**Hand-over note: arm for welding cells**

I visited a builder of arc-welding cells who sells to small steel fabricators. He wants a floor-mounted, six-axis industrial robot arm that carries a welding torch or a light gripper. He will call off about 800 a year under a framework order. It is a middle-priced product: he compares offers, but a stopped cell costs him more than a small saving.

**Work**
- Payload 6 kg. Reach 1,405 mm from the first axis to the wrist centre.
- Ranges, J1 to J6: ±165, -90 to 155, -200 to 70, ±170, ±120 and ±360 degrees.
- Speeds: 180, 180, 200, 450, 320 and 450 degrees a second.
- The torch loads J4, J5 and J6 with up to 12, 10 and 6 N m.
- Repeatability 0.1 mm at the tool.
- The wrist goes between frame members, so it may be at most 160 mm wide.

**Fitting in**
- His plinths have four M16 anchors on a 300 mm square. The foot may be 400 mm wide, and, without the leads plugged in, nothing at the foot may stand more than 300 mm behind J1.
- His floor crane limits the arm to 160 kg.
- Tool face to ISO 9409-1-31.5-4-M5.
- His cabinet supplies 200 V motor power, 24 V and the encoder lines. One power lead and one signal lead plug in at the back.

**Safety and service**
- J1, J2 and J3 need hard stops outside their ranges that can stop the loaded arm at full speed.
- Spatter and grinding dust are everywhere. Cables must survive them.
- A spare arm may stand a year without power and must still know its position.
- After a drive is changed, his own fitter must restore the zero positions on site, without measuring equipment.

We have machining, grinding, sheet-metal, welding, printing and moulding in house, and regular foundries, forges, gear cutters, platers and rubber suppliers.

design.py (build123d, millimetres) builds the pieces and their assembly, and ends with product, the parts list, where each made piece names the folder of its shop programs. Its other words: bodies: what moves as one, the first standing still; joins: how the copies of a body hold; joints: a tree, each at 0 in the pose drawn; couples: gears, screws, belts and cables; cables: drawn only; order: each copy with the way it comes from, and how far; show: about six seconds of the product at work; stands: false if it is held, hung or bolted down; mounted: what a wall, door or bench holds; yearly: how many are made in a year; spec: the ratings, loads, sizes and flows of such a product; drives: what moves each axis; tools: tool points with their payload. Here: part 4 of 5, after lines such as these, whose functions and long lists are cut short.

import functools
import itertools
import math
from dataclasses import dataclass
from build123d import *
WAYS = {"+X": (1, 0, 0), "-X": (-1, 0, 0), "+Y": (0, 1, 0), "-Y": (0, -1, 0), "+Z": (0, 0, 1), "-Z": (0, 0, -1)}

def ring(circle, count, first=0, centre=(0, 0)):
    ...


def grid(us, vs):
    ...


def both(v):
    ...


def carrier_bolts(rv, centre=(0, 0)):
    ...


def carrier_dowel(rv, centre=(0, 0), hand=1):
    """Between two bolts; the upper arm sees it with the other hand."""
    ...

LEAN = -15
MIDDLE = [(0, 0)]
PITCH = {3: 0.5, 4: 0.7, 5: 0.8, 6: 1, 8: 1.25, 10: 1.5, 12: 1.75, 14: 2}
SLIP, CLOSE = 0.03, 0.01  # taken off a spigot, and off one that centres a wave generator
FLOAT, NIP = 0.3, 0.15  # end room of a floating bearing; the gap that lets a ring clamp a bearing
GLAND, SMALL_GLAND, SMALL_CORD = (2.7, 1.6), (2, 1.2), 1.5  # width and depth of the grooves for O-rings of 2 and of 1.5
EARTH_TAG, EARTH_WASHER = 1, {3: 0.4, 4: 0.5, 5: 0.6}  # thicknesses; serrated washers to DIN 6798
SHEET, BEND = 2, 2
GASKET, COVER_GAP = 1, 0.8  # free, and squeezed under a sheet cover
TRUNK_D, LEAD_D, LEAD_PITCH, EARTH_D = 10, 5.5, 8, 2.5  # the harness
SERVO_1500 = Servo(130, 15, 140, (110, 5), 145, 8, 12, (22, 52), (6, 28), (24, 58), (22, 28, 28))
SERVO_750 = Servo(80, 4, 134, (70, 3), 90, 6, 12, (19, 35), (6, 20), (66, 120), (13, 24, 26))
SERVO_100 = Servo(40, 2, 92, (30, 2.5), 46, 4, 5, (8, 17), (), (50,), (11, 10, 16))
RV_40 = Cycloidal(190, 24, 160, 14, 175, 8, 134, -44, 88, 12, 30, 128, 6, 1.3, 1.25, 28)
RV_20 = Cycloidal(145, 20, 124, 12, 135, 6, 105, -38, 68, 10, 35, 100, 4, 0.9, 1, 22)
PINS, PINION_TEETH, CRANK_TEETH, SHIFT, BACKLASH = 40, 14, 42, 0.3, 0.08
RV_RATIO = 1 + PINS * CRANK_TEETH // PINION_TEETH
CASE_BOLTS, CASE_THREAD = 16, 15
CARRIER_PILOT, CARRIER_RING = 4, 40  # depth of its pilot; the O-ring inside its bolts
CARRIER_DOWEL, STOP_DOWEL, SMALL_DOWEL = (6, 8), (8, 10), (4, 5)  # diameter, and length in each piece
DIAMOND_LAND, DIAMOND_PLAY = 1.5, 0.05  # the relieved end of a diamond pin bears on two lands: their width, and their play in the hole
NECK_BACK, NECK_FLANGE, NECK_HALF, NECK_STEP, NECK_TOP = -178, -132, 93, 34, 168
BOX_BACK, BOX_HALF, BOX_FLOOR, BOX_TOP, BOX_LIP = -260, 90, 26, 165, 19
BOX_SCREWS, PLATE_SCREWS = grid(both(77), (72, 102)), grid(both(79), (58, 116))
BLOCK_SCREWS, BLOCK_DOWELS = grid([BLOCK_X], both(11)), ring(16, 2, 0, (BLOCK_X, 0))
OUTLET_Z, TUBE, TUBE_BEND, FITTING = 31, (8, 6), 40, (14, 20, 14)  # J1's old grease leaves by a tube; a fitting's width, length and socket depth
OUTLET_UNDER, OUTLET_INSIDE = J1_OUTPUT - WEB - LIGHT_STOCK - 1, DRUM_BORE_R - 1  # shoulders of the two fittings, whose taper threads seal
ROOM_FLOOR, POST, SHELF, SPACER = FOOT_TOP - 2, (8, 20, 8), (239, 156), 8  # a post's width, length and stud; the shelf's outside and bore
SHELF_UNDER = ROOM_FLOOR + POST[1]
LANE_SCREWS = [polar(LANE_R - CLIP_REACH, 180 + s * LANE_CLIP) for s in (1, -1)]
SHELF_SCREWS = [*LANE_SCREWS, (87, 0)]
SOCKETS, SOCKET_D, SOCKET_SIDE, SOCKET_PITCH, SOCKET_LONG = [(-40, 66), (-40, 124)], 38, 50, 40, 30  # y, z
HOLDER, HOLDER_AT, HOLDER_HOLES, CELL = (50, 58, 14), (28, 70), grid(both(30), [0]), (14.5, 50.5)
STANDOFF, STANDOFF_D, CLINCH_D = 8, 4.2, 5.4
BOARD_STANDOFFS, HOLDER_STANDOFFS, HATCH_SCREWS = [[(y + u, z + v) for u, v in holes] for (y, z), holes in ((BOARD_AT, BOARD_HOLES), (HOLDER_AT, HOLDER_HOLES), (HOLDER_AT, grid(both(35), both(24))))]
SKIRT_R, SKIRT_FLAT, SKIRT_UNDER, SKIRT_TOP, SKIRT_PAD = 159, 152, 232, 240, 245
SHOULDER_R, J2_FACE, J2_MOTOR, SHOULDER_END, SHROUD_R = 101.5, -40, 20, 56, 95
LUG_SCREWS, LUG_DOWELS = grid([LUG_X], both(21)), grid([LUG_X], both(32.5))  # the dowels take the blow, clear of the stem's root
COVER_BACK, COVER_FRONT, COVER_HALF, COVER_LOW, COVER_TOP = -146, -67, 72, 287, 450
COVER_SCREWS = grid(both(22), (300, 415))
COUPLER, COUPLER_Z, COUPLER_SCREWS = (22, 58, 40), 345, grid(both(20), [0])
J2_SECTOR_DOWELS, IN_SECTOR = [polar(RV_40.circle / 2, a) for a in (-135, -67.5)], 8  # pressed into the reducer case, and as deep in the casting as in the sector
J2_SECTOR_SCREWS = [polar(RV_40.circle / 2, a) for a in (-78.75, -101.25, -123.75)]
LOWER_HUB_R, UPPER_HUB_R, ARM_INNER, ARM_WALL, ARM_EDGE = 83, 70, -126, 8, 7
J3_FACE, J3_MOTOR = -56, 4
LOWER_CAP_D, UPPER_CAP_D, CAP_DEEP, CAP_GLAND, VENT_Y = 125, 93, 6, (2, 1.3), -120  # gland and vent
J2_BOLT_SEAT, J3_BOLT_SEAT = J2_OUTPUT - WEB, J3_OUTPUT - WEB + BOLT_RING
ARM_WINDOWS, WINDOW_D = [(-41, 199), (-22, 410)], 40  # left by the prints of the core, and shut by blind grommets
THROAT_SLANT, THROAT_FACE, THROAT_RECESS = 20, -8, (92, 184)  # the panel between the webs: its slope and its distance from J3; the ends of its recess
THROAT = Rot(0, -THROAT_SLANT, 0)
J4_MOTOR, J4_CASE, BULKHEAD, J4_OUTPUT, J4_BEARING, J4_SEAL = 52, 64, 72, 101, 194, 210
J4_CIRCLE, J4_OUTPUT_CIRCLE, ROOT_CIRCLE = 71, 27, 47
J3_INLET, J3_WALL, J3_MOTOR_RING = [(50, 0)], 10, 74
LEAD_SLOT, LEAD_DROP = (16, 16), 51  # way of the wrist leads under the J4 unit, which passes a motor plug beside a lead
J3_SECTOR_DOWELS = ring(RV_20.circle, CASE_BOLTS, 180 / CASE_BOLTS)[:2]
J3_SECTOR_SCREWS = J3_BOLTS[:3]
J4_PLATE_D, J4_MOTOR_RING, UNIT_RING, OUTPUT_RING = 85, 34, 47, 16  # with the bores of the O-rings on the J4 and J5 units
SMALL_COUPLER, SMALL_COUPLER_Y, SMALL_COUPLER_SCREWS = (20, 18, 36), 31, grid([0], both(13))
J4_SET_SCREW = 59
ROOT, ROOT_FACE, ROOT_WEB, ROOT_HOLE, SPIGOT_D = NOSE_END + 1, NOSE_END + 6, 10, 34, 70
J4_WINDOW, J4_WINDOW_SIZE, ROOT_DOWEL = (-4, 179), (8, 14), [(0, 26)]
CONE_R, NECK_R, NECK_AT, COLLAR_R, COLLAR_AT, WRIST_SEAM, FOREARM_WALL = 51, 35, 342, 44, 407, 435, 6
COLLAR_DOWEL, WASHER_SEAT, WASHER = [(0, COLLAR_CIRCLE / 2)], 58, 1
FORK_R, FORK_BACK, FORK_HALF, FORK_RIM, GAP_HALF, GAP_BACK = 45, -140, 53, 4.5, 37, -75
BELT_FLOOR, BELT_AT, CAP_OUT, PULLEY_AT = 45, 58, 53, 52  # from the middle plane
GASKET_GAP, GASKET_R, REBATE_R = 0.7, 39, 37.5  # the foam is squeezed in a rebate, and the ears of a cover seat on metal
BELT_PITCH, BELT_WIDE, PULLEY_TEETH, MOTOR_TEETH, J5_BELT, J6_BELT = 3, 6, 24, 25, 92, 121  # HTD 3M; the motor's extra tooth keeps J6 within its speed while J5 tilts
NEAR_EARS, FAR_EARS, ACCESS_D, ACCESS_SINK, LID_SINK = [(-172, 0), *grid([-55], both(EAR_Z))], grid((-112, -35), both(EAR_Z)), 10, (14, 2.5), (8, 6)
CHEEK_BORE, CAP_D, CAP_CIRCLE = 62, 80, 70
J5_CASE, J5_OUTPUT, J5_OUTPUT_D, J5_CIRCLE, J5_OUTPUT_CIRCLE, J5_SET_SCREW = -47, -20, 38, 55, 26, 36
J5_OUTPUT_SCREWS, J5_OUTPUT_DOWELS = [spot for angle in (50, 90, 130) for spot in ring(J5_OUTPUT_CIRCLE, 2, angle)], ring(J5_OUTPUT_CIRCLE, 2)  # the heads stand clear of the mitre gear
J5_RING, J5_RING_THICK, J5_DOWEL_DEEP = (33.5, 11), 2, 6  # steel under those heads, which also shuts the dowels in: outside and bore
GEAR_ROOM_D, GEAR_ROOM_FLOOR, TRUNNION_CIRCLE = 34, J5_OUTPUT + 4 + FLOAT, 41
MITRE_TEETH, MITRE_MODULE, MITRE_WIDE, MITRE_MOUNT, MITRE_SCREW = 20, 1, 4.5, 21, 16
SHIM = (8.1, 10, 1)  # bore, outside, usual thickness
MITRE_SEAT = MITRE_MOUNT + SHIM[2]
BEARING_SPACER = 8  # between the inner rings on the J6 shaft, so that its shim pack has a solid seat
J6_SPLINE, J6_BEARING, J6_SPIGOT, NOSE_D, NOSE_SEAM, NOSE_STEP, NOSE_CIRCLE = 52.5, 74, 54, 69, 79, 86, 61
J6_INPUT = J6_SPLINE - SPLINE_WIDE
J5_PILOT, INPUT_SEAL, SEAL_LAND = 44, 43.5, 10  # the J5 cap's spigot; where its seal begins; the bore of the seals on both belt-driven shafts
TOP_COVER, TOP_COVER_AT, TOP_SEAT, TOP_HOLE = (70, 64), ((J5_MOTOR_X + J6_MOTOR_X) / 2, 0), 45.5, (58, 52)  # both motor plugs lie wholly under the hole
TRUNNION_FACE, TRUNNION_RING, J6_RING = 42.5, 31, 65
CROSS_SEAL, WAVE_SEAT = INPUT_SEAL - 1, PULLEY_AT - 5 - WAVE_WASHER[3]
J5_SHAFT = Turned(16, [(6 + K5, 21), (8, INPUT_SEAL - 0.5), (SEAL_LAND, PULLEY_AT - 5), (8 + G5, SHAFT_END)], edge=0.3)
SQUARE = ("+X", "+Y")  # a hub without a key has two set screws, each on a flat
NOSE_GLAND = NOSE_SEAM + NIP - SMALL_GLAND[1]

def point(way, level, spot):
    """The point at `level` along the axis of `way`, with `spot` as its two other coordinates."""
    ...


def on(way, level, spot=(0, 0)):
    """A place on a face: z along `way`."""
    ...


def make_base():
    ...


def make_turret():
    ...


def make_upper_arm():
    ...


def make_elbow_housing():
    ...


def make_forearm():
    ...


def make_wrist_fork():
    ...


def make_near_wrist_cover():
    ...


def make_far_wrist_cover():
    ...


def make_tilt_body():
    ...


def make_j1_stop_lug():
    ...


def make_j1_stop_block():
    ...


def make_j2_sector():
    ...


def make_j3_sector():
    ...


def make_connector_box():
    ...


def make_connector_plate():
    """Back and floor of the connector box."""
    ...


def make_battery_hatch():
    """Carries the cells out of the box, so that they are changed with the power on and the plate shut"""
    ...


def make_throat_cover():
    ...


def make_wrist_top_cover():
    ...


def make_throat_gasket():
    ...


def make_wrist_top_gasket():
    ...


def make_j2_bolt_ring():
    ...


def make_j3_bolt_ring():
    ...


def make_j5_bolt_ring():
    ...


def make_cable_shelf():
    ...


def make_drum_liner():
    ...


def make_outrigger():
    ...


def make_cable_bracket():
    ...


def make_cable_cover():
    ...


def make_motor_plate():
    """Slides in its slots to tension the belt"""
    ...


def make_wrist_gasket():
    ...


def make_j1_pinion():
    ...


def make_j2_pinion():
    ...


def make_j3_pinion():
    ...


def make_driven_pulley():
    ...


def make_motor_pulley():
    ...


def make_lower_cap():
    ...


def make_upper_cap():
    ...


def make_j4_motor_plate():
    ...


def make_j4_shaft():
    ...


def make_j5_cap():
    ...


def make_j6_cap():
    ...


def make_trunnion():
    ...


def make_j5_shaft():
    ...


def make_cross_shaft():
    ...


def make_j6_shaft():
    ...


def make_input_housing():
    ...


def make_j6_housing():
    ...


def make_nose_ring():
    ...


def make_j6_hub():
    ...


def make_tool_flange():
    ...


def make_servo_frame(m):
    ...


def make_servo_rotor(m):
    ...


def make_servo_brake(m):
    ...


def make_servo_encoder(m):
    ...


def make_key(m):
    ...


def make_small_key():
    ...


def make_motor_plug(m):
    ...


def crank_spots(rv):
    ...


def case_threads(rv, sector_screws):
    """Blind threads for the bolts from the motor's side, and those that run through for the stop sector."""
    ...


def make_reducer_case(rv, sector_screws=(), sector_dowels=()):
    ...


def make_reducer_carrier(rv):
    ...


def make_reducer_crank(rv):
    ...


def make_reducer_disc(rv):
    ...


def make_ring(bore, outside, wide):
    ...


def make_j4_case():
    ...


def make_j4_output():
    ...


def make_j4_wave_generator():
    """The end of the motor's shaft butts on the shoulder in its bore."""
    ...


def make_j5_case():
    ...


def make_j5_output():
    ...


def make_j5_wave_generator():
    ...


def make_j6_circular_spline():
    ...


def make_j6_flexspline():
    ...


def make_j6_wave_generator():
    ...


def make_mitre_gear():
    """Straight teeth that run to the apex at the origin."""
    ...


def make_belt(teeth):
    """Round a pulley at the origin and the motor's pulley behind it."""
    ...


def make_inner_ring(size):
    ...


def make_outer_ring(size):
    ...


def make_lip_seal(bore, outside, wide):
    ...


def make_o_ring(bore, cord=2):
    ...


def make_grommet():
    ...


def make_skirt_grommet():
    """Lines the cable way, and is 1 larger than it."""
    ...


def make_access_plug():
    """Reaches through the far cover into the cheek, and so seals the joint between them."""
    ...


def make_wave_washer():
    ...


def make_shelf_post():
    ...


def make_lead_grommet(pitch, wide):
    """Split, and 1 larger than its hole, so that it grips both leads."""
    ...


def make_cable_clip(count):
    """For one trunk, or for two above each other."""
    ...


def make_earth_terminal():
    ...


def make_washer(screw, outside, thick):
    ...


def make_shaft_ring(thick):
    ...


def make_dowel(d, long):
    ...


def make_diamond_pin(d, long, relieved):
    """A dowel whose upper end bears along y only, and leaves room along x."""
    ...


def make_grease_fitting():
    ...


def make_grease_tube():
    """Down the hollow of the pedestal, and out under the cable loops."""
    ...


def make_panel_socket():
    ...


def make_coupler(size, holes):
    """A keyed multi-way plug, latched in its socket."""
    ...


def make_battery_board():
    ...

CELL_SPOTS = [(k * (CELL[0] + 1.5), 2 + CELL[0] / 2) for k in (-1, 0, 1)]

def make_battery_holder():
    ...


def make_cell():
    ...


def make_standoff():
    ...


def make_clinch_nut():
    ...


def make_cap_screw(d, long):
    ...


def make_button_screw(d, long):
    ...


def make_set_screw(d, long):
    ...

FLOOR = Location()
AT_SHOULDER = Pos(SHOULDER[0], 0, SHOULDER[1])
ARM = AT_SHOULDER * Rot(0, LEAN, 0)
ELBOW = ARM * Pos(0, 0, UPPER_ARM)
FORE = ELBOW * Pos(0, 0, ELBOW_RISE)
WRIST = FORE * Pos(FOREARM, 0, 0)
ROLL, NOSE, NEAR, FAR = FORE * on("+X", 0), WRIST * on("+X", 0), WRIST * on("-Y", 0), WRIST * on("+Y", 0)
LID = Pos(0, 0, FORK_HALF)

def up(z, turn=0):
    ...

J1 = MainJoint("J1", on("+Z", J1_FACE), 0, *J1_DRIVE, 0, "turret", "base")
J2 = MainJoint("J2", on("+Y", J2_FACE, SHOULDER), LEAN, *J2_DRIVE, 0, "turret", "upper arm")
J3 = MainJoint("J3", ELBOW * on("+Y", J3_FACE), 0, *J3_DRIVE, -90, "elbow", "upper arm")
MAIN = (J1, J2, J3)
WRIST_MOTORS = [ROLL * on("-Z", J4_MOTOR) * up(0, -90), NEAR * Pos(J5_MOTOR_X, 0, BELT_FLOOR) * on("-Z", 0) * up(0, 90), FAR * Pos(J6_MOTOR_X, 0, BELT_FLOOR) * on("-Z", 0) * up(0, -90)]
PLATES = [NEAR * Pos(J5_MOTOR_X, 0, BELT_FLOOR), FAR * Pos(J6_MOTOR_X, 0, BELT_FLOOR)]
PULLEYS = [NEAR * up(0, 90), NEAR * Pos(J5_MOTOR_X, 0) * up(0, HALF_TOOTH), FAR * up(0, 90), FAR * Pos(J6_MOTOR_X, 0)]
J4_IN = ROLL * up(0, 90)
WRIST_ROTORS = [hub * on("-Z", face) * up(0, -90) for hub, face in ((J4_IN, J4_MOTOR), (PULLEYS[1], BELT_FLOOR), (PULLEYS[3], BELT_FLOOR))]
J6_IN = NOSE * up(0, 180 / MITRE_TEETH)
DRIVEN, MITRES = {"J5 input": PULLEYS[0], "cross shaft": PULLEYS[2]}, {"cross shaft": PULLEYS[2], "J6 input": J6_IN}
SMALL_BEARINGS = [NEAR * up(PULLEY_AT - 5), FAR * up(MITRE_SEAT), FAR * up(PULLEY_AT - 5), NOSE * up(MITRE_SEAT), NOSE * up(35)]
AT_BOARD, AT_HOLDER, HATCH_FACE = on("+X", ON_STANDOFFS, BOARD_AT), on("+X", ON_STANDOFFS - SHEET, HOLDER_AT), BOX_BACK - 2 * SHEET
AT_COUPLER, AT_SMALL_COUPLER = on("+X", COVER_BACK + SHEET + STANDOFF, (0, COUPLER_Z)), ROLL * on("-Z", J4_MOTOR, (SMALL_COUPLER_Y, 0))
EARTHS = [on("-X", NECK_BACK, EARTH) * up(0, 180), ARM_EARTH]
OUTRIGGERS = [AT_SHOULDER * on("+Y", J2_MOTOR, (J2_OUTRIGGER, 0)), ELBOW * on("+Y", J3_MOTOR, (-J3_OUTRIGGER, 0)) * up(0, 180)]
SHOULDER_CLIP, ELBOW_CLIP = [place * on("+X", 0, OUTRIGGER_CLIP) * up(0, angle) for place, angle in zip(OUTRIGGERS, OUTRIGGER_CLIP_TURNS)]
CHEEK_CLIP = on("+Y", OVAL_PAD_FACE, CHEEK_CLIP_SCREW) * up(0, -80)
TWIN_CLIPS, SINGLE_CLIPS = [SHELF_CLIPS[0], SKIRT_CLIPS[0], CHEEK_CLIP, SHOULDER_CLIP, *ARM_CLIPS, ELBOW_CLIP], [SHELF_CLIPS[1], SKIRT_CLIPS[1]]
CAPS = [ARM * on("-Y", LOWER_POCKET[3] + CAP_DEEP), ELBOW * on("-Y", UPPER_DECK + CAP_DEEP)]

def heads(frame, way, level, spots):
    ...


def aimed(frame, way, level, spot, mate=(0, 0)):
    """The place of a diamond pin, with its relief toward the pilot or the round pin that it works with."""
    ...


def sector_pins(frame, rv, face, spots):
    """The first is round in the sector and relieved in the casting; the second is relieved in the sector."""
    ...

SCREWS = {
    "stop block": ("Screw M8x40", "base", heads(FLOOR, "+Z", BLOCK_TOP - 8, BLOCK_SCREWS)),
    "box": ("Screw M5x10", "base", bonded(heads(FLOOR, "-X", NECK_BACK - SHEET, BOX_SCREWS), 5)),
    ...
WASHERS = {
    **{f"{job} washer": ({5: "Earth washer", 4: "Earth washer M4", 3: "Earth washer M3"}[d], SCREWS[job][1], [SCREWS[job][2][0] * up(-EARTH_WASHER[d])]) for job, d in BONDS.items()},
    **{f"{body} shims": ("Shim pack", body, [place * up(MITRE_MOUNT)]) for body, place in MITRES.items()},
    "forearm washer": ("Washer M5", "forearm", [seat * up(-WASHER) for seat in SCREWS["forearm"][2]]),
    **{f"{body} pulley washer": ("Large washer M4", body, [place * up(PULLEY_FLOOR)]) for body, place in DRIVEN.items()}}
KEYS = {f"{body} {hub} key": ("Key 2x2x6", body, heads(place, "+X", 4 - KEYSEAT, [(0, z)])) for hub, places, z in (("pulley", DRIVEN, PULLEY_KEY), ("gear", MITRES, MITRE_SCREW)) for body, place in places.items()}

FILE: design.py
DOWELS = {
    **{f"{j.name} carrier dowel": ("Dowel 6x16", j.carrier_body, [aimed(j.carrier, "+Z", j.rv.output - CARRIER_DOWEL[1], *carrier_dowel(j.rv))]) for j in MAIN},
    "block dowel": ("Dowel 8x20", "base", heads(FLOOR, "+Z", NECK_TOP + 1 - STOP_DOWEL[1], BLOCK_DOWELS)),
    "lug dowel": ("Dowel 8x20", "turret", heads(FLOOR, "-Z", SKIRT_UNDER + STOP_DOWEL[1], LUG_DOWELS)),
    "J2 sector dowel": ("Dowel 8x40", "turret", sector_pins(AT_SHOULDER, RV_40, J2_FACE, J2_SECTOR_DOWELS)),
    "J3 sector dowel": ("Dowel 6x36", "elbow", sector_pins(ELBOW, RV_20, J3_FACE, J3_SECTOR_DOWELS)),
    "forearm dowel": ("Dowel 4x10", "forearm", heads(ROLL, "+Z", ROOT_FACE - SMALL_DOWEL[1], ROOT_DOWEL)),
    "wrist dowel": ("Dowel 4x10", "forearm", heads(ROLL, "+Z", WRIST_SEAM - SMALL_DOWEL[1], COLLAR_DOWEL)),
    "J5 output dowel": ("Dowel 4x10", "tilt body", heads(WRIST, "+Y", J5_OUTPUT - J5_DOWEL_DEEP, J5_OUTPUT_DOWELS))}
RINGS = {f"{job} ring": (f"O ring {bore}", body, [frame * up(z)]) for half in [SMALL_GLAND[1] / 2] for job, bore, body, frame, z in (
    ("J4 motor", J4_MOTOR_RING, "elbow", ROLL, J4_MOTOR + half), ("J4 case", UNIT_RING, "elbow", ROLL, J4_CASE + half), ("J4 output", OUTPUT_RING, "forearm", ROLL, J4_OUTPUT - half),
    ("J5 case", UNIT_RING, "forearm", FAR, J5_CASE + half), ("J5 output", OUTPUT_RING, "tilt body", FAR, J5_OUTPUT - half),
    ("trunnion", 31, "tilt body", FAR, TRUNNION_RING), ("J6 housing", 51, "tilt body", NOSE, J6_RING), ("nose", 41, "tilt body", NOSE, NOSE_GLAND + half))}
SMALL_PARTS = {**SCREWS, **WASHERS, **KEYS, **DOWELS, **RINGS}


def size_of(piece):
    return [int(n) for n in piece.split()[-1].lstrip("M").split("x")]


def every(piece, shape):
    """Every copy of one kind of small part."""
    return [place * shape for kind, _, places in SMALL_PARTS.values() if kind == piece for place in places]


def screws(piece, make=make_cap_screw):
    return every(piece, make(*size_of(piece)))


def each(places, shape):
    return [place * shape for place in places]


if __name__ == "__main__":
    assembly = Compound(children=[
        FLOOR * make_base(),  # Base-1
        FLOOR * make_j1_stop_block(),  # J1 stop block-1
        FLOOR * make_connector_box(),  # Connector box-1
        FLOOR * make_connector_plate(),  # Connector plate-1
        on("+X", BOX_BACK, SOCKETS[0]) * make_panel_socket(),  # Power socket-1
        on("+X", BOX_BACK, SOCKETS[1]) * make_panel_socket(),  # Signal socket-1
        *each(EARTHS, make_earth_terminal()),  # Earth terminal
        *each([on("-Z", OUTLET_UNDER), on("-Y", OUTLET_INSIDE, (0, OUTLET_Z))], make_grease_fitting()),  # Grease fitting
        FLOOR * make_grease_tube(),  # Grease tube-1
        FLOOR * make_drum_liner(),  # Drum liner-1
        *each(heads(FLOOR, "+Z", ROOM_FLOOR, SHELF_SCREWS), make_shelf_post()),  # Shelf post
        up(SHELF_UNDER) * make_cable_shelf(),  # Cable shelf-1
        on("+X", HATCH_FACE) * make_battery_hatch(),  # Battery hatch-1
        AT_BOARD * make_battery_board(),  # Battery board-1
        AT_HOLDER * make_battery_holder(),  # Battery holder-1
        *each(heads(AT_HOLDER, "+Y", -CELL[1] / 2, CELL_SPOTS), make_cell()),  # Cell
        *each(heads(FLOOR, "+X", BOX_BACK - SHEET, BOARD_STANDOFFS) + heads(FLOOR, "+X", HATCH_FACE, HOLDER_STANDOFFS) + heads(AT_COUPLER, "+Z", -STANDOFF, COUPLER_SCREWS), make_standoff()),  # Standoff
        *each(heads(FLOOR, "+X", BOX_BACK + SHEET, PLATE_SCREWS) + heads(FLOOR, "+X", COVER_BACK + 2 * SHEET, COVER_SCREWS) + heads(FLOOR, "+X", BOX_BACK, HATCH_SCREWS), make_clinch_nut()),  # Clinch nut
        FLOOR * make_turret(),  # Turret-1
        FLOOR * make_j1_stop_lug(),  # J1 stop lug-1
        FLOOR * make_cable_bracket(),  # Cable bracket-1
        FLOOR * make_cable_cover(),  # Cable cover-1
        AT_COUPLER * make_coupler(COUPLER, COUPLER_SCREWS),  # Turret coupler-1
        FLOOR * make_skirt_grommet(),  # Skirt grommet-1
        *each(heads(FLOOR, "-Z", SKIRT_UNDER, LANE_SCREWS), make_washer(5, 10, SPACER)),  # Clip spacer
        *each(OUTRIGGERS, make_outrigger()),  # Outrigger
        J1.case * make_reducer_case(RV_40),  # J1 reducer case-1
        J2.case * make_reducer_case(RV_40, J2_SECTOR_SCREWS, J2_SECTOR_DOWELS),  # J2 reducer case-1
        J3.case * make_reducer_case(RV_20, J3_SECTOR_SCREWS, J3_SECTOR_DOWELS),  # J3 reducer case-1
        *each([J1.carrier, J2.carrier], make_reducer_carrier(RV_40)),  # Carrier 40
        *each(J1.cranks + J2.cranks, make_reducer_crank(RV_40)),  # Crank gear 40
        *each(J1.discs + J2.discs, make_reducer_disc(RV_40)),  # Cycloid disc 40
        *each(J1.bearings + J2.bearings, make_ring(RV_40.carrier + SLIP, RV_40.pilot - 7, RV_40.collar - 4)),  # Main bearing 40
        *each([J1.seal, J2.seal], make_lip_seal(RV_40.carrier, RV_40.pilot - 7, 4)),  # Reducer seal 40
        *each([J1.case * up(6.4), J2.case * up(6.4)], make_o_ring(RV_40.pilot - 4)),  # Case O ring 40
        *each([j.carrier * up(j.rv.output + GLAND[1] / 2) for j in MAIN], make_o_ring(CARRIER_RING)),  # Carrier O ring
        J3.carrier * make_reducer_carrier(RV_20),  # Carrier 20-1
        *each(J3.cranks, make_reducer_crank(RV_20)),  # Crank gear 20
        *each(J3.discs, make_reducer_disc(RV_20)),  # Cycloid disc 20
        *each(J3.bearings, make_ring(RV_20.carrier + SLIP, RV_20.pilot - 7, RV_20.collar - 4)),  # Main bearing 20
        J3.seal * make_lip_seal(RV_20.carrier, RV_20.pilot - 7, 4),  # Reducer seal 20-1
        J3.case * up(6.4) * make_o_ring(RV_20.pilot - 4),  # Case O ring 20-1
        J1.pinion * make_j1_pinion(),  # J1 pinion-1
        J2.pinion * make_j2_pinion(),  # J2 pinion-1
        J3.pinion * make_j3_pinion(),  # J3 pinion-1
        *each([J1.frame, J2.frame], make_servo_frame(SERVO_1500)),  # Servo stator 1500
        *each([J1.rotor, J2.rotor], make_servo_rotor(SERVO_1500)),  # Servo rotor 1500
        *each([J1.frame, J2.frame], make_servo_brake(SERVO_1500)),  # Servo brake 1500
        *each([J1.frame, J2.frame], make_servo_encoder(SERVO_1500)),  # Servo encoder 1500
        *each([J1.rotor, J2.rotor], make_key(SERVO_1500)),  # Key 1500
        *each([j.frame * up(-GLAND[1] / 2) for j in (J1, J2)], make_o_ring(SERVO_1500.pilot[0])),  # Motor O ring 1500
        *each(J1.plugs + J2.plugs, make_motor_plug(SERVO_1500)),  # Motor plug 1500
        J3.frame * make_servo_frame(SERVO_750),  # Servo stator 750-1
        J3.rotor * make_servo_rotor(SERVO_750),  # Servo rotor 750-1
        J3.frame * make_servo_brake(SERVO_750),  # Servo brake 750-1
        J3.frame * make_servo_encoder(SERVO_750),  # Servo encoder 750-1
        J3.rotor * make_key(SERVO_750),  # Key 750-1
        J3.frame * up(-SMALL_GLAND[1] / 2) * make_o_ring(J3_MOTOR_RING, SMALL_CORD),  # Motor O ring 750-1
        *each(J3.plugs, make_motor_plug(SERVO_750)),  # Motor plug 750
        AT_SHOULDER * make_j2_sector(),  # J2 sector-1
        ARM * make_upper_arm(),  # Upper arm-1
        ARM * on("-Y", J2_BOLT_SEAT) * make_j2_bolt_ring(),  # J2 bolt ring-1
        ELBOW * on("-Y", J3_BOLT_SEAT) * make_j3_bolt_ring(),  # J3 bolt ring-1
        CAPS[0] * make_lower_cap(),  # Lower cap-1
        CAPS[1] * make_upper_cap(),  # Upper cap-1
        CAPS[0] * up(CAP_DEEP / 2) * make_o_ring(LOWER_CAP_D - 2 * SMALL_CORD, SMALL_CORD),  # Lower cap O ring-1
        CAPS[1] * up(CAP_DEEP / 2) * make_o_ring(UPPER_CAP_D - 2 * SMALL_CORD, SMALL_CORD),  # Upper cap O ring-1
        *each(heads(ARM, "+Y", ARM_INNER, ARM_WINDOWS), make_grommet()),  # Grommet
        *each(SINGLE_CLIPS, make_cable_clip(1)),  # Cable clip
        *each(TWIN_CLIPS, make_cable_clip(2)),  # Twin clip
        ELBOW * make_elbow_housing(),  # Elbow housing-1
        ELBOW * make_j3_sector(),  # J3 sector-1
        ELBOW * THROAT * up(THROAT_FACE - (COVER_GAP + GASKET) / 2) * make_throat_gasket(),  # Throat gasket-1
        ELBOW * THROAT * up(THROAT_FACE - COVER_GAP - SHEET) * make_throat_cover(),  # Throat cover-1
        *each(WRIST_MOTORS, make_servo_frame(SERVO_100)),  # Servo stator 100
        *each(WRIST_ROTORS, make_servo_rotor(SERVO_100)),  # Servo rotor 100
        *each(WRIST_MOTORS, make_servo_brake(SERVO_100)),  # Servo brake 100
        *each(WRIST_MOTORS, make_servo_encoder(SERVO_100)),  # Servo encoder 100
        *each([place * up(SERVO_100.sockets[0]) for place in WRIST_MOTORS], make_motor_plug(SERVO_100)),  # Motor plug 100
        ROLL * make_j4_motor_plate(),  # J4 motor plate-1
        AT_SMALL_COUPLER * make_coupler(SMALL_COUPLER, SMALL_COUPLER_SCREWS),  # Elbow coupler-1
        ROLL * make_j4_case(),  # J4 reducer case-1
        ROLL * make_j4_output(),  # J4 flexspline-1
        J4_IN * make_j4_wave_generator(),  # J4 wave generator-1
        ROLL * make_j4_shaft(),  # J4 shaft-1
        ROLL * up(J4_BEARING) * make_inner_ring("6912"),  # Inner ring 6912-1
        ROLL * up(J4_BEARING) * make_outer_ring("6912"),  # Outer ring 6912-1
        ROLL * up(J4_SEAL) * make_lip_seal(SPIGOT_D, 85, 8),  # J4 seal-1

        FORE * make_forearm(),  # Forearm-1
        ROLL * Pos(0, -LEAD_DROP, BULKHEAD + 2) * make_lead_grommet(*LEAD_SLOT),  # Elbow grommet-1
        ROLL * up(ROOT_FACE + 1, 90) * make_lead_grommet(0, ROOT_HOLE),  # Forearm grommet-1
        ROLL * on("-Y", -17, J4_WINDOW) * up(0, 90) * make_lead_grommet(*J4_WINDOW_SIZE),  # Shaft grommet-1
        WRIST * make_wrist_fork(),  # Wrist fork-1
        WRIST * up(TOP_SEAT + (COVER_GAP - GASKET) / 2) * make_wrist_top_gasket(),  # Wrist top gasket-1
        WRIST * up(TOP_SEAT + COVER_GAP) * make_wrist_top_cover(),  # Wrist top cover-1
        NEAR * LID * make_near_wrist_cover(),  # Near wrist cover-1
        FAR * LID * make_far_wrist_cover(),  # Far wrist cover-1
        *each(heads(FAR * LID, "+Z", 0, NEAR_EARS), make_access_plug()),  # Access plug
        *each([side * LID * up((GASKET_GAP - GASKET) / 2) for side in (NEAR, FAR)], make_wrist_gasket()),  # Wrist gasket
        *each(PLATES, make_motor_plate()),  # Motor plate
        *each(PULLEYS[::2], make_driven_pulley()),  # Driven pulley
        *each(PULLEYS[1::2], make_motor_pulley()),  # Motor pulley
        NEAR * make_belt(J5_BELT),  # J5 belt-1
        FAR * make_belt(J6_BELT),  # J6 belt-1
        NEAR * make_j5_case(),  # J5 reducer case-1
        NEAR * make_j5_output(),  # J5 flexspline-1
        PULLEYS[0] * make_j5_wave_generator(),  # J5 wave generator-1
        PULLEYS[0] * make_j5_shaft(),  # J5 shaft-1
        NEAR * make_j5_cap(),  # J5 cap-1
        NEAR * up(INPUT_SEAL + 0.1) * make_lip_seal(SEAL_LAND, 17, 3),  # J5 input seal-1
        NEAR * up(J5_SHAFT.start) * make_inner_ring("686"),  # Inner ring 686-1
        NEAR * up(J5_SHAFT.start) * make_outer_ring("686"),  # Outer ring 686-1
        *each(SMALL_BEARINGS, make_inner_ring("688")),  # Inner ring 688
        *each(SMALL_BEARINGS, make_outer_ring("688")),  # Outer ring 688
        WRIST * make_tilt_body(),  # Tilt body-1
        WRIST * on("+Y", GEAR_ROOM_FLOOR) * make_j5_bolt_ring(),  # J5 bolt ring-1
        FAR * make_trunnion(),  # Trunnion-1
        FAR * up(CROSS_SEAL) * make_lip_seal(SEAL_LAND, 14, 3),  # J6 input seal-1
        FAR * up(WAVE_SEAT) * make_wave_washer(),  # Wave washer-1
        FAR * up(GAP_HALF + 0.5) * make_lip_seal(50, CHEEK_BORE, 5),  # J5 seal-1
        FAR * up(BELT_FLOOR - FLOAT) * make_inner_ring("6805"),  # Inner ring 6805-1
        FAR * up(BELT_FLOOR - FLOAT) * make_outer_ring("6805"),  # Outer ring 6805-1
        FAR * make_j6_cap(),  # J6 cap-1
        PULLEYS[2] * make_cross_shaft(),  # Cross shaft-1
        *each(MITRES.values(), make_mitre_gear()),  # Mitre gear
        J6_IN * make_j6_shaft(),  # J6 shaft-1
        NOSE * make_input_housing(),  # Input housing-1
        J6_IN * make_j6_wave_generator(),  # J6 wave generator-1
        NOSE * make_j6_circular_spline(),  # J6 circular spline-1
        NOSE * make_j6_flexspline(),  # J6 flexspline-1
        NOSE * make_j6_housing(),  # J6 housing-1
        NOSE * make_j6_hub(),  # J6 hub-1
        NOSE * up(J6_BEARING) * make_inner_ring("crossed"),  # Crossed roller inner ring-1
        NOSE * up(J6_BEARING) * make_outer_ring("crossed"),  # Crossed roller outer ring-1
        NOSE * make_nose_ring(),  # Nose ring-1
        NOSE * up(87) * make_lip_seal(40, 47, 4),  # J6 seal-1
        NOSE * make_tool_flange(),  # Tool flange-1
        *screws("Screw M3x8"),  # Screw M3x8
        *screws("Screw M3x10"),  # Screw M3x10
        *screws("Screw M3x20"),  # Screw M3x20
        *screws("Screw M4x10"),  # Screw M4x10
        *screws("Screw M4x12"),  # Screw M4x12
        *screws("Screw M4x16"),  # Screw M4x16
        *screws("Screw M4x20"),  # Screw M4x20
        *screws("Screw M4x25"),  # Screw M4x25
        *screws("Collar screw M4x35"),  # Collar screw M4x35
        *screws("Screw M5x10"),  # Screw M5x10
        *screws("Screw M5x12"),  # Screw M5x12
        *screws("Screw M5x16"),  # Screw M5x16
        *screws("Screw M5x20"),  # Screw M5x20
        *screws("Screw M5x60"),  # Screw M5x60
        *screws("Screw M5x70"),  # Screw M5x70
        *screws("Screw M5x80"),  # Screw M5x80
        *screws("Screw M6x12"),  # Screw M6x12
        *screws("Lug screw M8x20"),  # Lug screw M8x20
        *screws("Screw M6x25"),  # Screw M6x25
        *screws("Screw M6x40"),  # Screw M6x40
        *screws("Screw M8x16"),  # Screw M8x16
        *screws("Screw M8x25"),  # Screw M8x25
        *screws("Screw M8x40"),  # Screw M8x40
        *screws("Screw M10x35"),  # Screw M10x35
        *screws("Screw M12x40"),  # Screw M12x40
        *screws("Screw M12x45"),  # Screw M12x45
        *screws("Button screw M3x6", make_button_screw),  # Button screw M3x6
        *screws("Button screw M4x8", make_button_screw),  # Button screw M4x8
        *screws("Cover screw M3x8", make_button_screw),  # Cover screw M3x8
        *screws("Cover screw M4x10", make_button_screw),  # Cover screw M4x10
        *screws("Set screw M3x4", make_set_screw),  # Set screw M3x4
        *screws("Set screw M4x5", make_set_screw),  # Set screw M4x5
        *screws("Set screw M5x5", make_set_screw),  # Set screw M5x5
        *screws("Set screw M10x10", make_set_screw),  # Set screw M10x10
        *every("Grease plug", make_set_screw(8, 8)),  # Grease plug
        *every("Earth washer", make_washer(5, 10, EARTH_WASHER[5])),  # Earth washer
        *every("Earth washer M4", make_washer(4, 8, EARTH_WASHER[4])),  # Earth washer M4
        *every("Earth washer M3", make_washer(3, 6, EARTH_WASHER[3])),  # Earth washer M3
        *every("Shim pack", make_shaft_ring(SHIM[2])),  # Shim pack
        NOSE * up(MITRE_SEAT + 5) * make_shaft_ring(BEARING_SPACER),  # Bearing spacer-1
        *every("Washer M5", make_washer(5, 10, WASHER)),  # Washer M5
        *every("Large washer M4", make_washer(4, 12, WASHER)),  # Large washer M4
        *every("Key 2x2x6", make_small_key()),  # Key 2x2x6
        *every("Dowel 4x10", make_dowel(4, 10)),  # Dowel 4x10
        *every("Dowel 6x16", make_diamond_pin(6, 16, CARRIER_DOWEL[1])),  # Dowel 6x16
        *every("Dowel 6x36", make_diamond_pin(6, 36, IN_SECTOR)),  # Dowel 6x36
        *every("Dowel 8x20", make_dowel(8, 20)),  # Dowel 8x20
        *every("Dowel 8x40", make_diamond_pin(8, 40, IN_SECTOR)),  # Dowel 8x40
        *every("O ring 16", make_o_ring(OUTPUT_RING, SMALL_CORD)),  # O ring 16
        *every("O ring 31", make_o_ring(31, SMALL_CORD)),  # O ring 31
        *every("O ring 34", make_o_ring(J4_MOTOR_RING, SMALL_CORD)),  # O ring 34
        *every("O ring 41", make_o_ring(41, SMALL_CORD)),  # O ring 41
        *every("O ring 47", make_o_ring(UNIT_RING, SMALL_CORD)),  # O ring 47
        *every("O ring 51", make_o_ring(51, SMALL_CORD)),  # O ring 51
    ])


# ================================================================ product
ORANGE, BLACK = "#ee8040 paint", "#333436 paint"
ALUMINIUM, BAR, STEEL, SHAFT_STEEL, GEAR_STEEL, SHEET_STEEL, PLATE_STEEL = "aluminium A356", "aluminium 6061-T6", "steel C45", "alloy steel 42CrMo4", "case-hardening steel 16MnCr5", "steel DC01", "mild steel S235"
MADE = {
    "Base": ("cast iron", BLACK), "J1 stop block": (STEEL, BLACK), "Connector box": (SHEET_STEEL, BLACK), "Connector plate": (SHEET_STEEL, BLACK), "Battery hatch": (SHEET_STEEL, BLACK), "Battery board": ("FR4", "green plastic"),
    "Turret": ("ductile iron", ORANGE), "J1 stop lug": (SHAFT_STEEL, ORANGE), "Cable bracket": (SHEET_STEEL, BLACK), "Cable cover": (SHEET_STEEL, BLACK),
    **{f"{j.name} pinion": (GEAR_STEEL, "steel") for j in MAIN},
    "J2 sector": (PLATE_STEEL, ORANGE), "J3 sector": (STEEL, ORANGE), "Lower cap": (BAR, ORANGE), "Upper cap": (BAR, ORANGE),
    **{name: (ALUMINIUM, ORANGE) for name in ("Upper arm", "Elbow housing", "Forearm", "Wrist fork", "Near wrist cover", "Far wrist cover", "Tilt body")},
    **{name: (BAR, "aluminium") for name in ("J4 motor plate", "J5 cap", "J6 cap", "Input housing", "Driven pulley", "Motor pulley")},
    **{name: (SHAFT_STEEL, "steel") for name in ("J4 shaft", "J5 shaft", "Cross shaft", "J6 shaft", "Trunnion", "J6 hub")},
    "Wrist gasket": ("foam", "black rubber"), "Throat gasket": ("rubber NBR", "black rubber"), "Wrist top gasket": ("rubber NBR", "black rubber"), "Motor plate": (PLATE_STEEL, "zinc steel"),
    "Cable shelf": (SHEET_STEEL, BLACK), "Drum liner": ("PP", "black plastic"), "Outrigger": (PLATE_STEEL, BLACK),
    **{f"{joint} bolt ring": (STEEL, "blackened steel") for joint in ("J2", "J3", "J5")}, "Throat cover": (SHEET_STEEL, ORANGE), "Wrist top cover": (SHEET_STEEL, ORANGE),
    "J6 housing": (STEEL, "blackened steel"), "Nose ring": (STEEL, "blackened steel"), "Tool flange": ("stainless steel 303", "stainless steel")}


def bought(name, material, finish, grams, threads=()):
    return {"bought": name, "material": material, "finish": finish, "grams": grams, **({"threads": list(threads)} if threads else {})}


def tapped(d, spots, start, end, way="Z"):
    return [{"male": False, "d": d, "pitch": PITCH[d], "from": list(point(way, start, spot)), "to": list(point(way, end, spot))} for spot in spots]


def set_screw_threads(z, start, end):
    return [thread for axis in "XY" for thread in tapped(3, [(0, z)], start, end, axis)]


def servo_pieces(watts, m, torque, rpm, grams):
    name = f"AC servo motor {watts} W 200 V, {torque} N m, to {rpm} rpm, flange {m.side}, oil-tight shaft {m.shaft[0]} and {m.shaft[1]} long with {'a keyway' if m.key else 'two flats'}, 24 V holding brake and absolute encoder"
    return {f"Servo stator {watts}": bought(name, "aluminium", BLACK, 0.6 * grams),
            f"Servo rotor {watts}": bought(name, "steel", "steel", 0.24 * grams, tapped(5, MIDDLE, -m.shaft[1], 19 - m.shaft[1]) if m.key else ()),
            f"Servo brake {watts}": bought(name, "steel", "zinc steel", 0.14 * grams),
            f"Servo encoder {watts}": bought(name, "PBT", "green plastic", 0.02 * grams),
            f"Motor plug {watts}": bought(f"keyed angle plug for servo flange {m.side}", "PA6", "black plastic", round(math.prod(m.plug) / 800)),
            **({f"Key {watts}": bought(f"parallel key DIN 6885 A 6x6x{m.key[1]}", "steel", "steel", m.key[1] / 4)} if m.key else {})}


def reducer_pieces(size, rv, torque, grams, cases):
    flanges = ", ".join(f"{joint} " + (f"tapped M{rv.screw} and reamed for two dowels" if shown else "drilled") for joint, shown in cases)
    name = f"two-stage cycloidal reducer size {size}, {RV_RATIO} to 1, {torque} N m, with main bearings; case flange to order: {flanges}"
    return {**{f"{joint} reducer case": bought(name, "hardened steel", ORANGE if shown else "steel", 0.33 * grams,
                                                shown and [t for spots, deep in zip(case_threads(rv, shown), (CASE_THREAD, rv.wide)) for t in tapped(rv.screw, spots, 0, -deep)]) for joint, shown in cases},
            f"Carrier {size}": bought(name, "hardened steel", "steel", 0.38 * grams, tapped(rv.bolt, carrier_bolts(rv), rv.output, rv.output + 1.6 * rv.bolt)),
            f"Crank gear {size}": bought(name, "hardened steel", "blackened steel", 0.031 * grams),
            f"Cycloid disc {size}": bought(name, "hardened steel", "bright steel", 0.069 * grams),
            f"Main bearing {size}": bought(name, "bearing steel", "bright steel", 0.031 * grams),
            f"Reducer seal {size}": bought(name, "rubber NBR", "black rubber", 10),
            f"Case O ring {size}": {"bought": f"ORING {rv.pilot - 4}x2"}}


J4_NAME, J5_NAME = "strain wave reducer, cup unit 17 with crossed roller bearing and two set screws, 80 to 1, 22 N m", "strain wave reducer, flat unit 17 with crossed roller bearing, output seal and two set screws, 100 to 1, 16 N m; output flange to order: six M4 and two dowel holes"
J6_NAME, ROLLER_NAME = "strain wave reducer kit, size 14 with two set screws, 80 to 1, 7.8 N m", "slim crossed roller bearing 2508, 25 x 41 x 8"
SOCKET_THREADS = tapped(3, grid(both(SOCKET_PITCH / 2), both(SOCKET_PITCH / 2)), 0, 4)
BOUGHT = {
    **servo_pieces(1500, SERVO_1500, 4.8, 4500, 7500), **servo_pieces(750, SERVO_750, 2.4, 5000, 3000), **servo_pieces(100, SERVO_100, 0.32, 6000, 600),
    **reducer_pieces(40, RV_40, 412, 9300, [("J1", ()), ("J2", J2_SECTOR_SCREWS)]), **reducer_pieces(20, RV_20, 167, 4700, [("J3", J3_SECTOR_SCREWS)]),
    "J4 reducer case": bought(J4_NAME, "steel", "steel", 390), "J4 wave generator": bought(J4_NAME, "bearing steel", "bright steel", 70, set_screw_threads(J4_SET_SCREW, 4, 8)),
    "J4 flexspline": bought(J4_NAME, "alloy steel", "bright steel", 220, tapped(5, ring(J4_OUTPUT_CIRCLE, 6), J4_OUTPUT, J4_OUTPUT - 10)),
    "J5 reducer case": bought(J5_NAME, "steel", "steel", 250, tapped(3, ring(J5_CIRCLE, 6, 30), -J5_CASE, -J5_CASE - 7)), "J5 wave generator": bought(J5_NAME, "bearing steel", "bright steel", 55, set_screw_threads(J5_SET_SCREW, 4, 8)),
    "J5 flexspline": bought(J5_NAME, "alloy steel", "bright steel", 155, tapped(4, J5_OUTPUT_SCREWS, -J5_OUTPUT, 8 - J5_OUTPUT)),
    "J6 circular spline": bought(J6_NAME, "cast iron", "grey steel", 45), "J6 flexspline": bought(J6_NAME, "alloy steel", "bright steel", 18),
    "J6 wave generator": bought(J6_NAME, "bearing steel", "bright steel", 27, set_screw_threads(J6_INPUT - 2, 3, 7.3)),
    "Crossed roller inner ring": bought(ROLLER_NAME, "bearing steel", "bright steel", 16), "Crossed roller outer ring": bought(ROLLER_NAME, "bearing steel", "bright steel", 34),
    **{f"{race} ring {size}": {"bought": f"BEARING {size}"} for race in ("Inner", "Outer") for size in ("686", "688", "6805")},
    **{f"{race} ring 6912": bought("ball bearing 6912, 60 x 85 x 13", "bearing steel", "bright steel", grams) for race, grams in (("Inner", 70), ("Outer", 125))},
    **{f"{joint} seal": bought(f"shaft seal {size}, NBR", "rubber NBR", "black rubber", grams) for joint, size, grams in (("J4", "70 x 85 x 8", 18), ("J5", "50 x 62 x 5", 7), ("J6", "40 x 47 x 4", 3), ("J5 input", "10 x 17 x 3", 0.9), ("J6 input", "10 x 14 x 3", 0.5))},
    "Mitre gear": bought("mitre gear, module 1, 20 teeth, bore 8 with keyway, hardened", "hardened steel", "blackened steel", 16, tapped(3, [(0, MITRE_SCREW)], 4, 8, "X")),
    **{f"{joint} belt": {**bought(f"timing belt round-tooth 3 mm, {BELT_WIDE} wide, endless, {teeth * BELT_PITCH} long, {teeth} teeth", "rubber", "black rubber", teeth / 25), "flexible": True} for joint, teeth in (("J5", J5_BELT), ("J6", J6_BELT))},
    "Grommet": bought("blind rubber grommet for a 40 hole in an 8 wall", "rubber NBR", "black rubber", 8), "Skirt grommet": bought("oblong rubber grommet for a slot of 22 x 56", "rubber NBR", "black rubber", 6),
    "Access plug": bought(f"rubber sealing plug for a {ACCESS_D} hole", "rubber NBR", "black rubber", 1.7),
    "Shim pack": bought("shim rings 8 x 10 of 0.05 to 0.5, picked to suit", "spring steel", "bright steel", 0.2),
    "Bearing spacer": bought("precision spacer sleeve 8 x 10 x 8", "steel", "bright steel", 1.7),
    "Wave washer": {**bought("wave spring washer for a bearing of 16, 15.6 x 12.8 x 0.2, 20 N", "spring steel", "bright steel", 0.1), "flexible": True},
    "Shelf post": bought(f"hexagon spacer M5 x {POST[1]}, male and female", "steel", "zinc steel", 8.5, [*tapped(5, MIDDLE, POST[1], POST[1] - 10), {**tapped(5, MIDDLE, 0, -POST[2])[0], "male": True}]),
    "Clip spacer": bought(f"spacer sleeve 5.3 x 10 x {SPACER}", "steel", "zinc steel", 3.5),
    **{f"{link} grommet": bought(f"split rubber grommet, {shape}, for two cables of {LEAD_D}", "rubber NBR", "black rubber", grams) for link, shape, grams in (("Elbow", "oval", 4), ("Forearm", "round", 9), ("Shaft", "wide oval", 2.5))},
    "Cable clip": bought(f"cushioned P-clip for a {TRUNK_D} mm cable", "steel", "blackened steel", 5), "Twin clip": bought(f"cushioned oval P-clip for two cables of {TRUNK_D}", "steel", "blackened steel", 7),
    "Carrier O ring": {"bought": f"ORING {CARRIER_RING}x2"}, "Motor O ring 1500": {"bought": f"ORING {SERVO_1500.pilot[0]}x2"}, "Motor O ring 750": {"bought": f"ORING {J3_MOTOR_RING}x{SMALL_CORD}"},
    **{piece: {"bought": f"ORING {size_of(piece)[0]}x{SMALL_CORD}"} for piece, _, _ in RINGS.values()},
    **{piece: bought(f"hardened dowel pin {d} m6 x {long}, steel, ISO 8734", "hardened steel, 60 HRC", "ground steel", round(d * d * long / 162, 1)) for piece in ("Dowel 4x10", "Dowel 8x20") for d, long in [size_of(piece)]},
    **{piece: bought(f"hardened dowel pin {d} m6 x {long}, ground steel, diamond pin: one end relieved to two lands of {DIAMOND_LAND} on {d - DIAMOND_PLAY}", "hardened steel, 60 HRC", "ground steel", grams)
       for piece, grams in (("Dowel 6x16", 2.9), ("Dowel 6x36", 7.4), ("Dowel 8x40", 14.6)) for d, long in [size_of(piece)]},
    "Key 2x2x6": bought("parallel key DIN 6885 A 2x2x6", "steel", "steel", 0.2), "Washer M5": {"bought": "ISO7089 M5"}, "Large washer M4": bought("large washer ISO 7093 for M4", "steel", "zinc steel", 0.8),
    "Grease fitting": bought(f"straight push-in fitting with inner hexagon, M10 taper stud, for a tube of {TUBE[0]}", "brass", "nickel", 16, [{**tapped(10, MIDDLE, 0, -6)[0], "male": True}]),
    "Grease tube": {**bought(f"polyamide hose {TUBE[0]} x {TUBE[1]}, cut to length", "PA12", "black plastic", 6), "flexible": True},
    **{f"{hub} cap O ring": {"bought": f"ORING {d - 2 * SMALL_CORD:g}x{SMALL_CORD}"} for hub, d in (("Lower", LOWER_CAP_D), ("Upper", UPPER_CAP_D))},
    "Power socket": bought("flush circular panel socket with earthed shell and cable clamp, motor power and brakes, 400 V 25 A", "aluminium", "aluminium", 90, SOCKET_THREADS),
    "Signal socket": bought("flush circular panel socket with cable clamp, encoder signals, 60 V 3 A", "aluminium", "aluminium", 80, SOCKET_THREADS),
    "Turret coupler": bought("modular harness connector pair, power and signal, 400 V 25 A", "PA6", "grey plastic", 70),
    "Elbow coupler": bought("mixed harness connector pair, 250 V: 4 poles of 16 A, 14 of 5 A and 12 for signals", "PA6", "black plastic", 18),
    "Earth terminal": bought("ring terminal M5 for the earth core", "copper", "tin", 0.5),
    **{piece: bought(f"serrated lock washer DIN 6798 A for M{d}", "spring steel", "zinc steel", grams) for piece, d, grams in (("Earth washer", 5, 0.25), ("Earth washer M4", 4, 0.14), ("Earth washer M3", 3, 0.06))},
    "Battery holder": bought("battery holder, 3 AA, with a lead for each cell, a common return and a keyed plug", "PP", "black plastic", 14), "Cell": bought("lithium cell ER14505, AA, 3.6 V 2.4 Ah", "steel", "#e08a20 plastic", 18),
    "Standoff": {"bought": "STANDOFF M3x8"}, "Clinch nut": {"bought": "CLINCH M4"}, "Grease plug": {"bought": "ISO4026 M8x8"},
    **{piece: {"bought": {"Button": "ISO7380", "Cover": "ISO7380", "Set": "ISO4026"}.get(piece.split()[0], "ISO4762") + " " + piece.split()[-1], "finish": ORANGE if piece.split()[0] in ("Lug", "Collar", "Cover") else "blackened steel"}
       for piece, _, _ in SCREWS.values() if "crew" in piece}}


def named(piece, *numbers):
    return [f"{piece}-{n}" for n in numbers]


def one(*pieces):
    return [f"{piece}-1" for piece in pieces]


def copies_of(job):
    piece, _, places = SMALL_PARTS[job]
    before = sum(len(seats) for kind, _, seats in list(SMALL_PARTS.values())[:list(SMALL_PARTS).index(job)] if kind == piece)
    return named(piece, *range(before + 1, before + len(places) + 1))


def stator(watts, n):
    return [f"Servo {part} {watts}-{n}" for part in ("stator", "brake", "encoder")]


def bearing(size, n=1):
    return [f"Inner ring {size}-{n}", f"Outer ring {size}-{n}"]


def at(place, *p):
    return list((place * Pos(*p)).position if p else place.position)


def way_of(place, way="+Z"):
    return list((place * Pos(*WAYS[way])).position - place.position)


def put(copies, place=FLOOR, way="+Z", travel=60):
    return {"put": [copies] if isinstance(copies, str) else copies, "from": way_of(place, way), "travel": travel}


def steer(copies, place, *moves):
    """A step whose way in has several straight moves, counted from its place outward."""
    return {"put": copies, "path": [list(Vector(*at(place, *move)) - place.position) for move in moves]}


def tighten(job):
    piece, _, places = SCREWS[job]
    return put(copies_of(job), places[0], travel=size_of(piece)[1] + 1 if "crew" in piece else 10)


def insert(job, way="+Z", travel=12):
    return put(copies_of(job), SMALL_PARTS[job][2][0], way, travel)


def with_washer(job):
    return [insert(f"{job} washer"), tighten(job)]


def lock(hub):
    return [tighten(f"{hub} {way}") for way in SQUARE]


def group(name, first, *steps):
    return {"group": name, "steps": [{"put": [first] if isinstance(first, str) else first}, *steps]}


def hinge(name, parent, body, place, limits=None):
    return {"name": name, "type": "hinge", "on": parent, "moves": body, "at": at(place), "axis": way_of(place), **({"range": limits} if limits else {})}


bodies = {
    "base": one("Base", "Drum liner", "Cable shelf", "Cable clip", "Twin clip") + named("Shelf post", 1, 2, 3),
    "turret": one("Turret", "J1 stop lug", "Cable bracket", "Cable cover", "Turret coupler", "J2 sector", "Skirt grommet", "Outrigger") + named("Standoff", 7, 8) + named("Clinch nut", 5, 6, 7, 8)
              + named("Clip spacer", 1, 2) + named("Twin clip", 2, 3, 4) + ["Cable clip-2"],
    "upper arm": one("Upper arm", "J2 bolt ring", "J3 bolt ring", "Lower cap", "Upper cap", "Lower cap O ring", "Upper cap O ring") + named("Grommet", 1, 2) + named("Twin clip", 5, 6) + ["Earth terminal-2"],
    "elbow": one("Elbow housing", "Throat cover", "Throat gasket", "J3 sector", "J4 motor plate", "Elbow coupler", "J4 reducer case", "Outer ring 6912", "J4 seal", "Motor plug 100", "Elbow grommet") + stator(100, 1) + ["Twin clip-7", "Outrigger-2"],
    "forearm": one("Forearm", "J4 flexspline", "J4 shaft", "Inner ring 6912", "Wrist fork", "Near wrist cover", "Far wrist cover", "Forearm grommet", "J5 belt", "J6 belt", "J5 reducer case", "J5 cap", "J6 cap",
                   "Outer ring 688", "Outer ring 6805", "J5 seal", "J5 input seal", "Shaft grommet", "Wrist top cover", "Wrist top gasket") + named("Wrist gasket", 1, 2) + named("Access plug", 1, 2, 3)
               + named("Motor plate", 1, 2) + named("Motor plug 100", 2, 3) + stator(100, 2) + stator(100, 3),
    "tilt body": one("Tilt body", "J5 flexspline", "Outer ring 686", "Trunnion", "Inner ring 6805", "Input housing", "J6 circular spline", "J6 housing", "Crossed roller outer ring", "Nose ring", "J6 seal", "J6 input seal", "Wave washer", "J5 bolt ring") + named("Outer ring 688", 2, 3, 4, 5),
    "flange": one("Tool flange", "J6 hub", "J6 flexspline", "Crossed roller inner ring"),
    "J4 rotor": one("Servo rotor 100", "J4 wave generator"),
    "J5 input": one("J5 shaft", "J5 wave generator", "Driven pulley", "Inner ring 686", "Inner ring 688"),
    "J5 rotor": ["Servo rotor 100-2", "Motor pulley-1"],
    "J6 input": one("J6 shaft", "J6 wave generator", "Bearing spacer") + ["Mitre gear-2"] + named("Inner ring 688", 4, 5),
    "cross shaft": ["Cross shaft-1", "Mitre gear-1", "Driven pulley-2"] + named("Inner ring 688", 2, 3),
    "J6 rotor": ["Servo rotor 100-3", "Motor pulley-2"]}
joints = [
    hinge("J1", "base", "turret", J1.case, [-165, 165]), hinge("J2", "turret", "upper arm", J2.case, [-90 - LEAN, 155 - LEAN]), hinge("J3", "upper arm", "elbow", J3.case, [-200, 70]),
    hinge("J4", "elbow", "forearm", ROLL * up(J4_BEARING), [-170, 170]), hinge("J5", "forearm", "tilt body", FAR, [-120, 120]), hinge("J6", "tilt body", "flange", NOSE * up(J6_BEARING), [-360, 360]),
    *[hinge(body, parent, body, place) for body, parent, place in (
        ("J4 rotor", "elbow", WRIST_ROTORS[0] * on("-Z", 0)), ("J5 input", "forearm", FAR * up(-PULLEY_AT)), ("J5 rotor", "forearm", WRIST_ROTORS[1]),
        ("J6 input", "tilt body", NOSE * up(MITRE_SEAT)), ("cross shaft", "tilt body", FAR * up(MITRE_SEAT)), ("J6 rotor", "forearm", PLATES[1]))]]
# Tilting J5 rolls the mitre gears on each other, and the controller turns the J6 motor to make up for it; the couples leave that out
couples = [
    {"follows": "J4 rotor", "drive": "J4", "ratio": -80, "between": one("J4 wave generator", "J4 flexspline"), "unit": True},
    {"follows": "J5 input", "drive": "J5", "ratio": -100, "between": one("J5 wave generator", "J5 flexspline"), "unit": True},
    {"follows": "J5 rotor", "drive": "J5 input", "ratio": PULLEY_TEETH / MOTOR_TEETH, "between": ["Motor pulley-1", "Driven pulley-1"], "belt": "J5 belt-1"},
    {"follows": "J6 input", "drive": "J6", "ratio": -80, "between": one("J6 wave generator", "J6 flexspline"), "unit": True},
    {"follows": "cross shaft", "drive": "J6 input", "ratio": -1, "between": named("Mitre gear", 1, 2)},
    {"follows": "J6 rotor", "drive": "cross shaft", "ratio": PULLEY_TEETH / MOTOR_TEETH, "between": ["Motor pulley-2", "Driven pulley-2"], "belt": "J6 belt-1"}]

pressed = [
    *[(f"{hub} cap O ring-1", other) for hub in ("Lower", "Upper") for other in one(f"{hub} cap", "Upper arm")],
    ("J4 seal-1", "Elbow housing-1"), ("J5 seal-1", "Wrist fork-1"), ("J6 seal-1", "Nose ring-1"), ("Elbow grommet-1", "Elbow housing-1"), ("Forearm grommet-1", "Forearm-1"),
    ("J5 input seal-1", "J5 cap-1"), ("J6 input seal-1", "Trunnion-1"), ("Shaft grommet-1", "J4 shaft-1"), *[("Grease tube-1", fitting) for fitting in named("Grease fitting", 1, 2)],
    *[(dowel, host) for job, host in zip(DOWELS, one("Base", "Upper arm", "Upper arm", "Base", "Turret", "J2 reducer case", "J3 reducer case", "J4 shaft", "Forearm", "J5 flexspline")) for dowel in copies_of(job)],
    *zip(named("Standoff", *range(1, 9)), one(*["Connector plate"] * 4, *["Battery hatch"] * 2, *["Cable bracket"] * 2)),
    ("Skirt grommet-1", "Turret-1"), *[(plug, "Far wrist cover-1") for plug in named("Access plug", 1, 2, 3)],
    *[(f"Clinch nut-{4 * k + n}", sheet) for k, sheet in enumerate(one("Connector box", "Cable bracket", "Connector plate")) for n in (1, 2, 3, 4)],
    *[(f"Motor plug 100-{n}", f"Servo stator 100-{n}") for n in (1, 2, 3)],
    *zip(named("Outer ring 688", 1, 4, 5), one("J5 cap", "Input housing", "Input housing")),
    *[(f"Inner ring {size}-{n}", f"{shaft}-1") for size, n, shaft in (("6912", 1, "J4 shaft"), ("686", 1, "J5 shaft"), ("6805", 1, "Trunnion"), ("688", 2, "Cross shaft"), ("688", 3, "Cross shaft"))]]
fit_reducer, fit_motor = {}, {}
for j, size, watts, n in ((J1, 40, 1500, 1), (J2, 40, 1500, 2), (J3, 20, 750, 1)):
    case, pinion, rotor, key = f"{j.name} reducer case-1", f"{j.name} pinion-1", f"Servo rotor {watts}-{n}", f"Key {watts}-{n}"
    carrier, seal, case_ring = [f"{part} {size}-{n}" for part in ("Carrier", "Reducer seal", "Case O ring")]
    face_ring, motor_ring = f"Carrier O ring-{j.name[1]}", f"Motor O ring {watts}-{n}"
    cranks, discs, races = [named(f"{part} {size}", 2 * n - 1, 2 * n) for part in ("Crank gear", "Cycloid disc", "Main bearing")]
    plugs = named(f"Motor plug {watts}", 2 * n - 1, 2 * n)
    bodies[j.case_body] += [case, seal, case_ring, motor_ring, *races, *stator(watts, n), *plugs]
    bodies[j.carrier_body] += [carrier, face_ring]
    pressed += [(plug, stator(watts, n)[0]) for plug in plugs]
    sense = 1 if j is J2 else -1  # J2 turns the carrier, J1 and J3 the case
    for k, (crank, disc) in enumerate(zip(cranks, discs)):
        crank_body, disc_body = f"{j.name} crank {k + 1}", f"{j.name} disc {k + 1}"
        bodies[crank_body], bodies[disc_body] = [crank], [disc]
        joints += [hinge(crank_body, j.carrier_body, crank_body, j.cranks[k]), hinge(disc_body, crank_body, disc_body, j.discs[k] * Pos(*crank_spots(j.rv)[0], 4))]
        (first, a), (second, b) = [(crank_body, crank), (disc_body, disc)][::sense]
        couples += [{"follows": first, "drive": j.name, "ratio": -PINS, "between": [a, carrier if j is J2 else case], "unit": True},
                    {"follows": second, "drive": first, "ratio": -1, "between": [b, a], "unit": True}]
    bodies[f"{j.name} rotor"] = [rotor, key, pinion]
    joints.append(hinge(f"{j.name} rotor", j.case_body, f"{j.name} rotor", j.frame))
    couples.append({"follows": f"{j.name} rotor", "drive": f"{j.name} crank 1", "ratio": -RV_RATIO / PINS, "between": [pinion, cranks[0]], "planet": True})
    case_pins = [] if j is J1 else [insert(f"{j.name} sector dowel", travel=40)]
    fit_reducer[j.name] = [group(f"{j.name} reducer", [case, carrier, seal, *cranks, *discs, *races], *case_pins, put(case_ring, j.case, travel=20), put(face_ring, j.case, "-Z", 10)),
                           put(f"@{j.name} reducer", j.case, "-Z", 100), tighten(f"{j.name} case"), tighten(f"{j.name} grease")]
    fit_motor[j.name] = [group(f"{j.name} motor", [*stator(watts, n), rotor], put(motor_ring, j.case, "-Z"), put(key, j.rotor, "+X", 10), put(pinion, j.case, "-Z"), tighten(f"{j.name} pinion")),
                         put(f"@{j.name} motor", j.case, travel=220), tighten(f"{j.name} motor"), put(plugs, j.frame, "-X", 5)]
for job, (_, body, _) in SMALL_PARTS.items():
    bodies[body] += copies_of(job)


def belt_drive(joint, side, n, driven):
    """Fits a wrist motor with its plate and pulley, plugs it in from above, and tensions the belt with the plate."""
    return [group(f"{joint} motor", [*stator(100, n), f"Servo rotor 100-{n}"], put(f"Motor pulley-{n - 1}", side, travel=20), *lock(f"{joint} motor pulley"), put(f"Motor plate-{n - 1}", side), tighten(f"{joint} motor")),
            put(f"@{joint} motor", side, travel=120), put(f"Motor plug 100-{n}", WRIST),
            insert(f"{driven} pulley key", travel=3), put(f"Driven pulley-{n - 1}", side, travel=20), *with_washer(f"{driven} pulley"), put(f"{joint} belt-1", side, travel=20), tighten(f"{joint} plate")]


def close_hub(joint, hub):
    """Bolts the upper arm to a carrier, and shuts the room of the bolt heads."""
    return [put(f"{joint} bolt ring-1", way="-Y", travel=80), tighten(f"{joint} carrier"), tighten(f"{joint} outlet"),
            group(f"{hub} cap", f"{hub} cap-1", put(f"{hub} cap O ring-1", way="+Y", travel=10)), put(f"@{hub} cap", way="-Y", travel=80)]


# The base stands on an open stand, through which the J1 carrier's bolts go in, and the harness is drawn in link by link; the order lists neither
order = [
    {"put": ["Base-1"]}, insert("block dowel"), put("J1 stop block-1"), tighten("stop block"), insert("J1 carrier dowel"), put("Grease fitting-1", way="-Z"), put("Grease fitting-2", way="-Y", travel=10), tighten("J1 outlet"),
    put("Drum liner-1", travel=240), put(named("Shelf post", 1, 2, 3), travel=240), put("Cable shelf-1", travel=240), put(one("Twin clip", "Cable clip"), travel=240), tighten("shelf"),
    group("turret", "Turret-1", *fit_reducer["J1"], *fit_reducer["J2"], insert("lug dowel"), put("J1 stop lug-1", way="-Z"), tighten("stop lug"), put("Skirt grommet-1"),
          put(named("Clip spacer", 1, 2), way="-Z"), put(["Twin clip-2", "Cable clip-2"], way="-Z"), tighten("skirt clips")),  # the J1 loops are clipped while the turret hangs over the base
    put("@turret"), tighten("J1 carrier"), {"put": ["Grease tube-1"], "in_place": "threaded"}, *fit_motor["J1"], *fit_motor["J2"],
    put("J2 sector-1", way="-Y"), tighten("J2 sector"),
    put("Outrigger-1", way="+Y"), tighten("turret outrigger"), put("Twin clip-3", CHEEK_CLIP), tighten("cheek clip"), put("Twin clip-4", SHOULDER_CLIP), tighten("turret clip"),
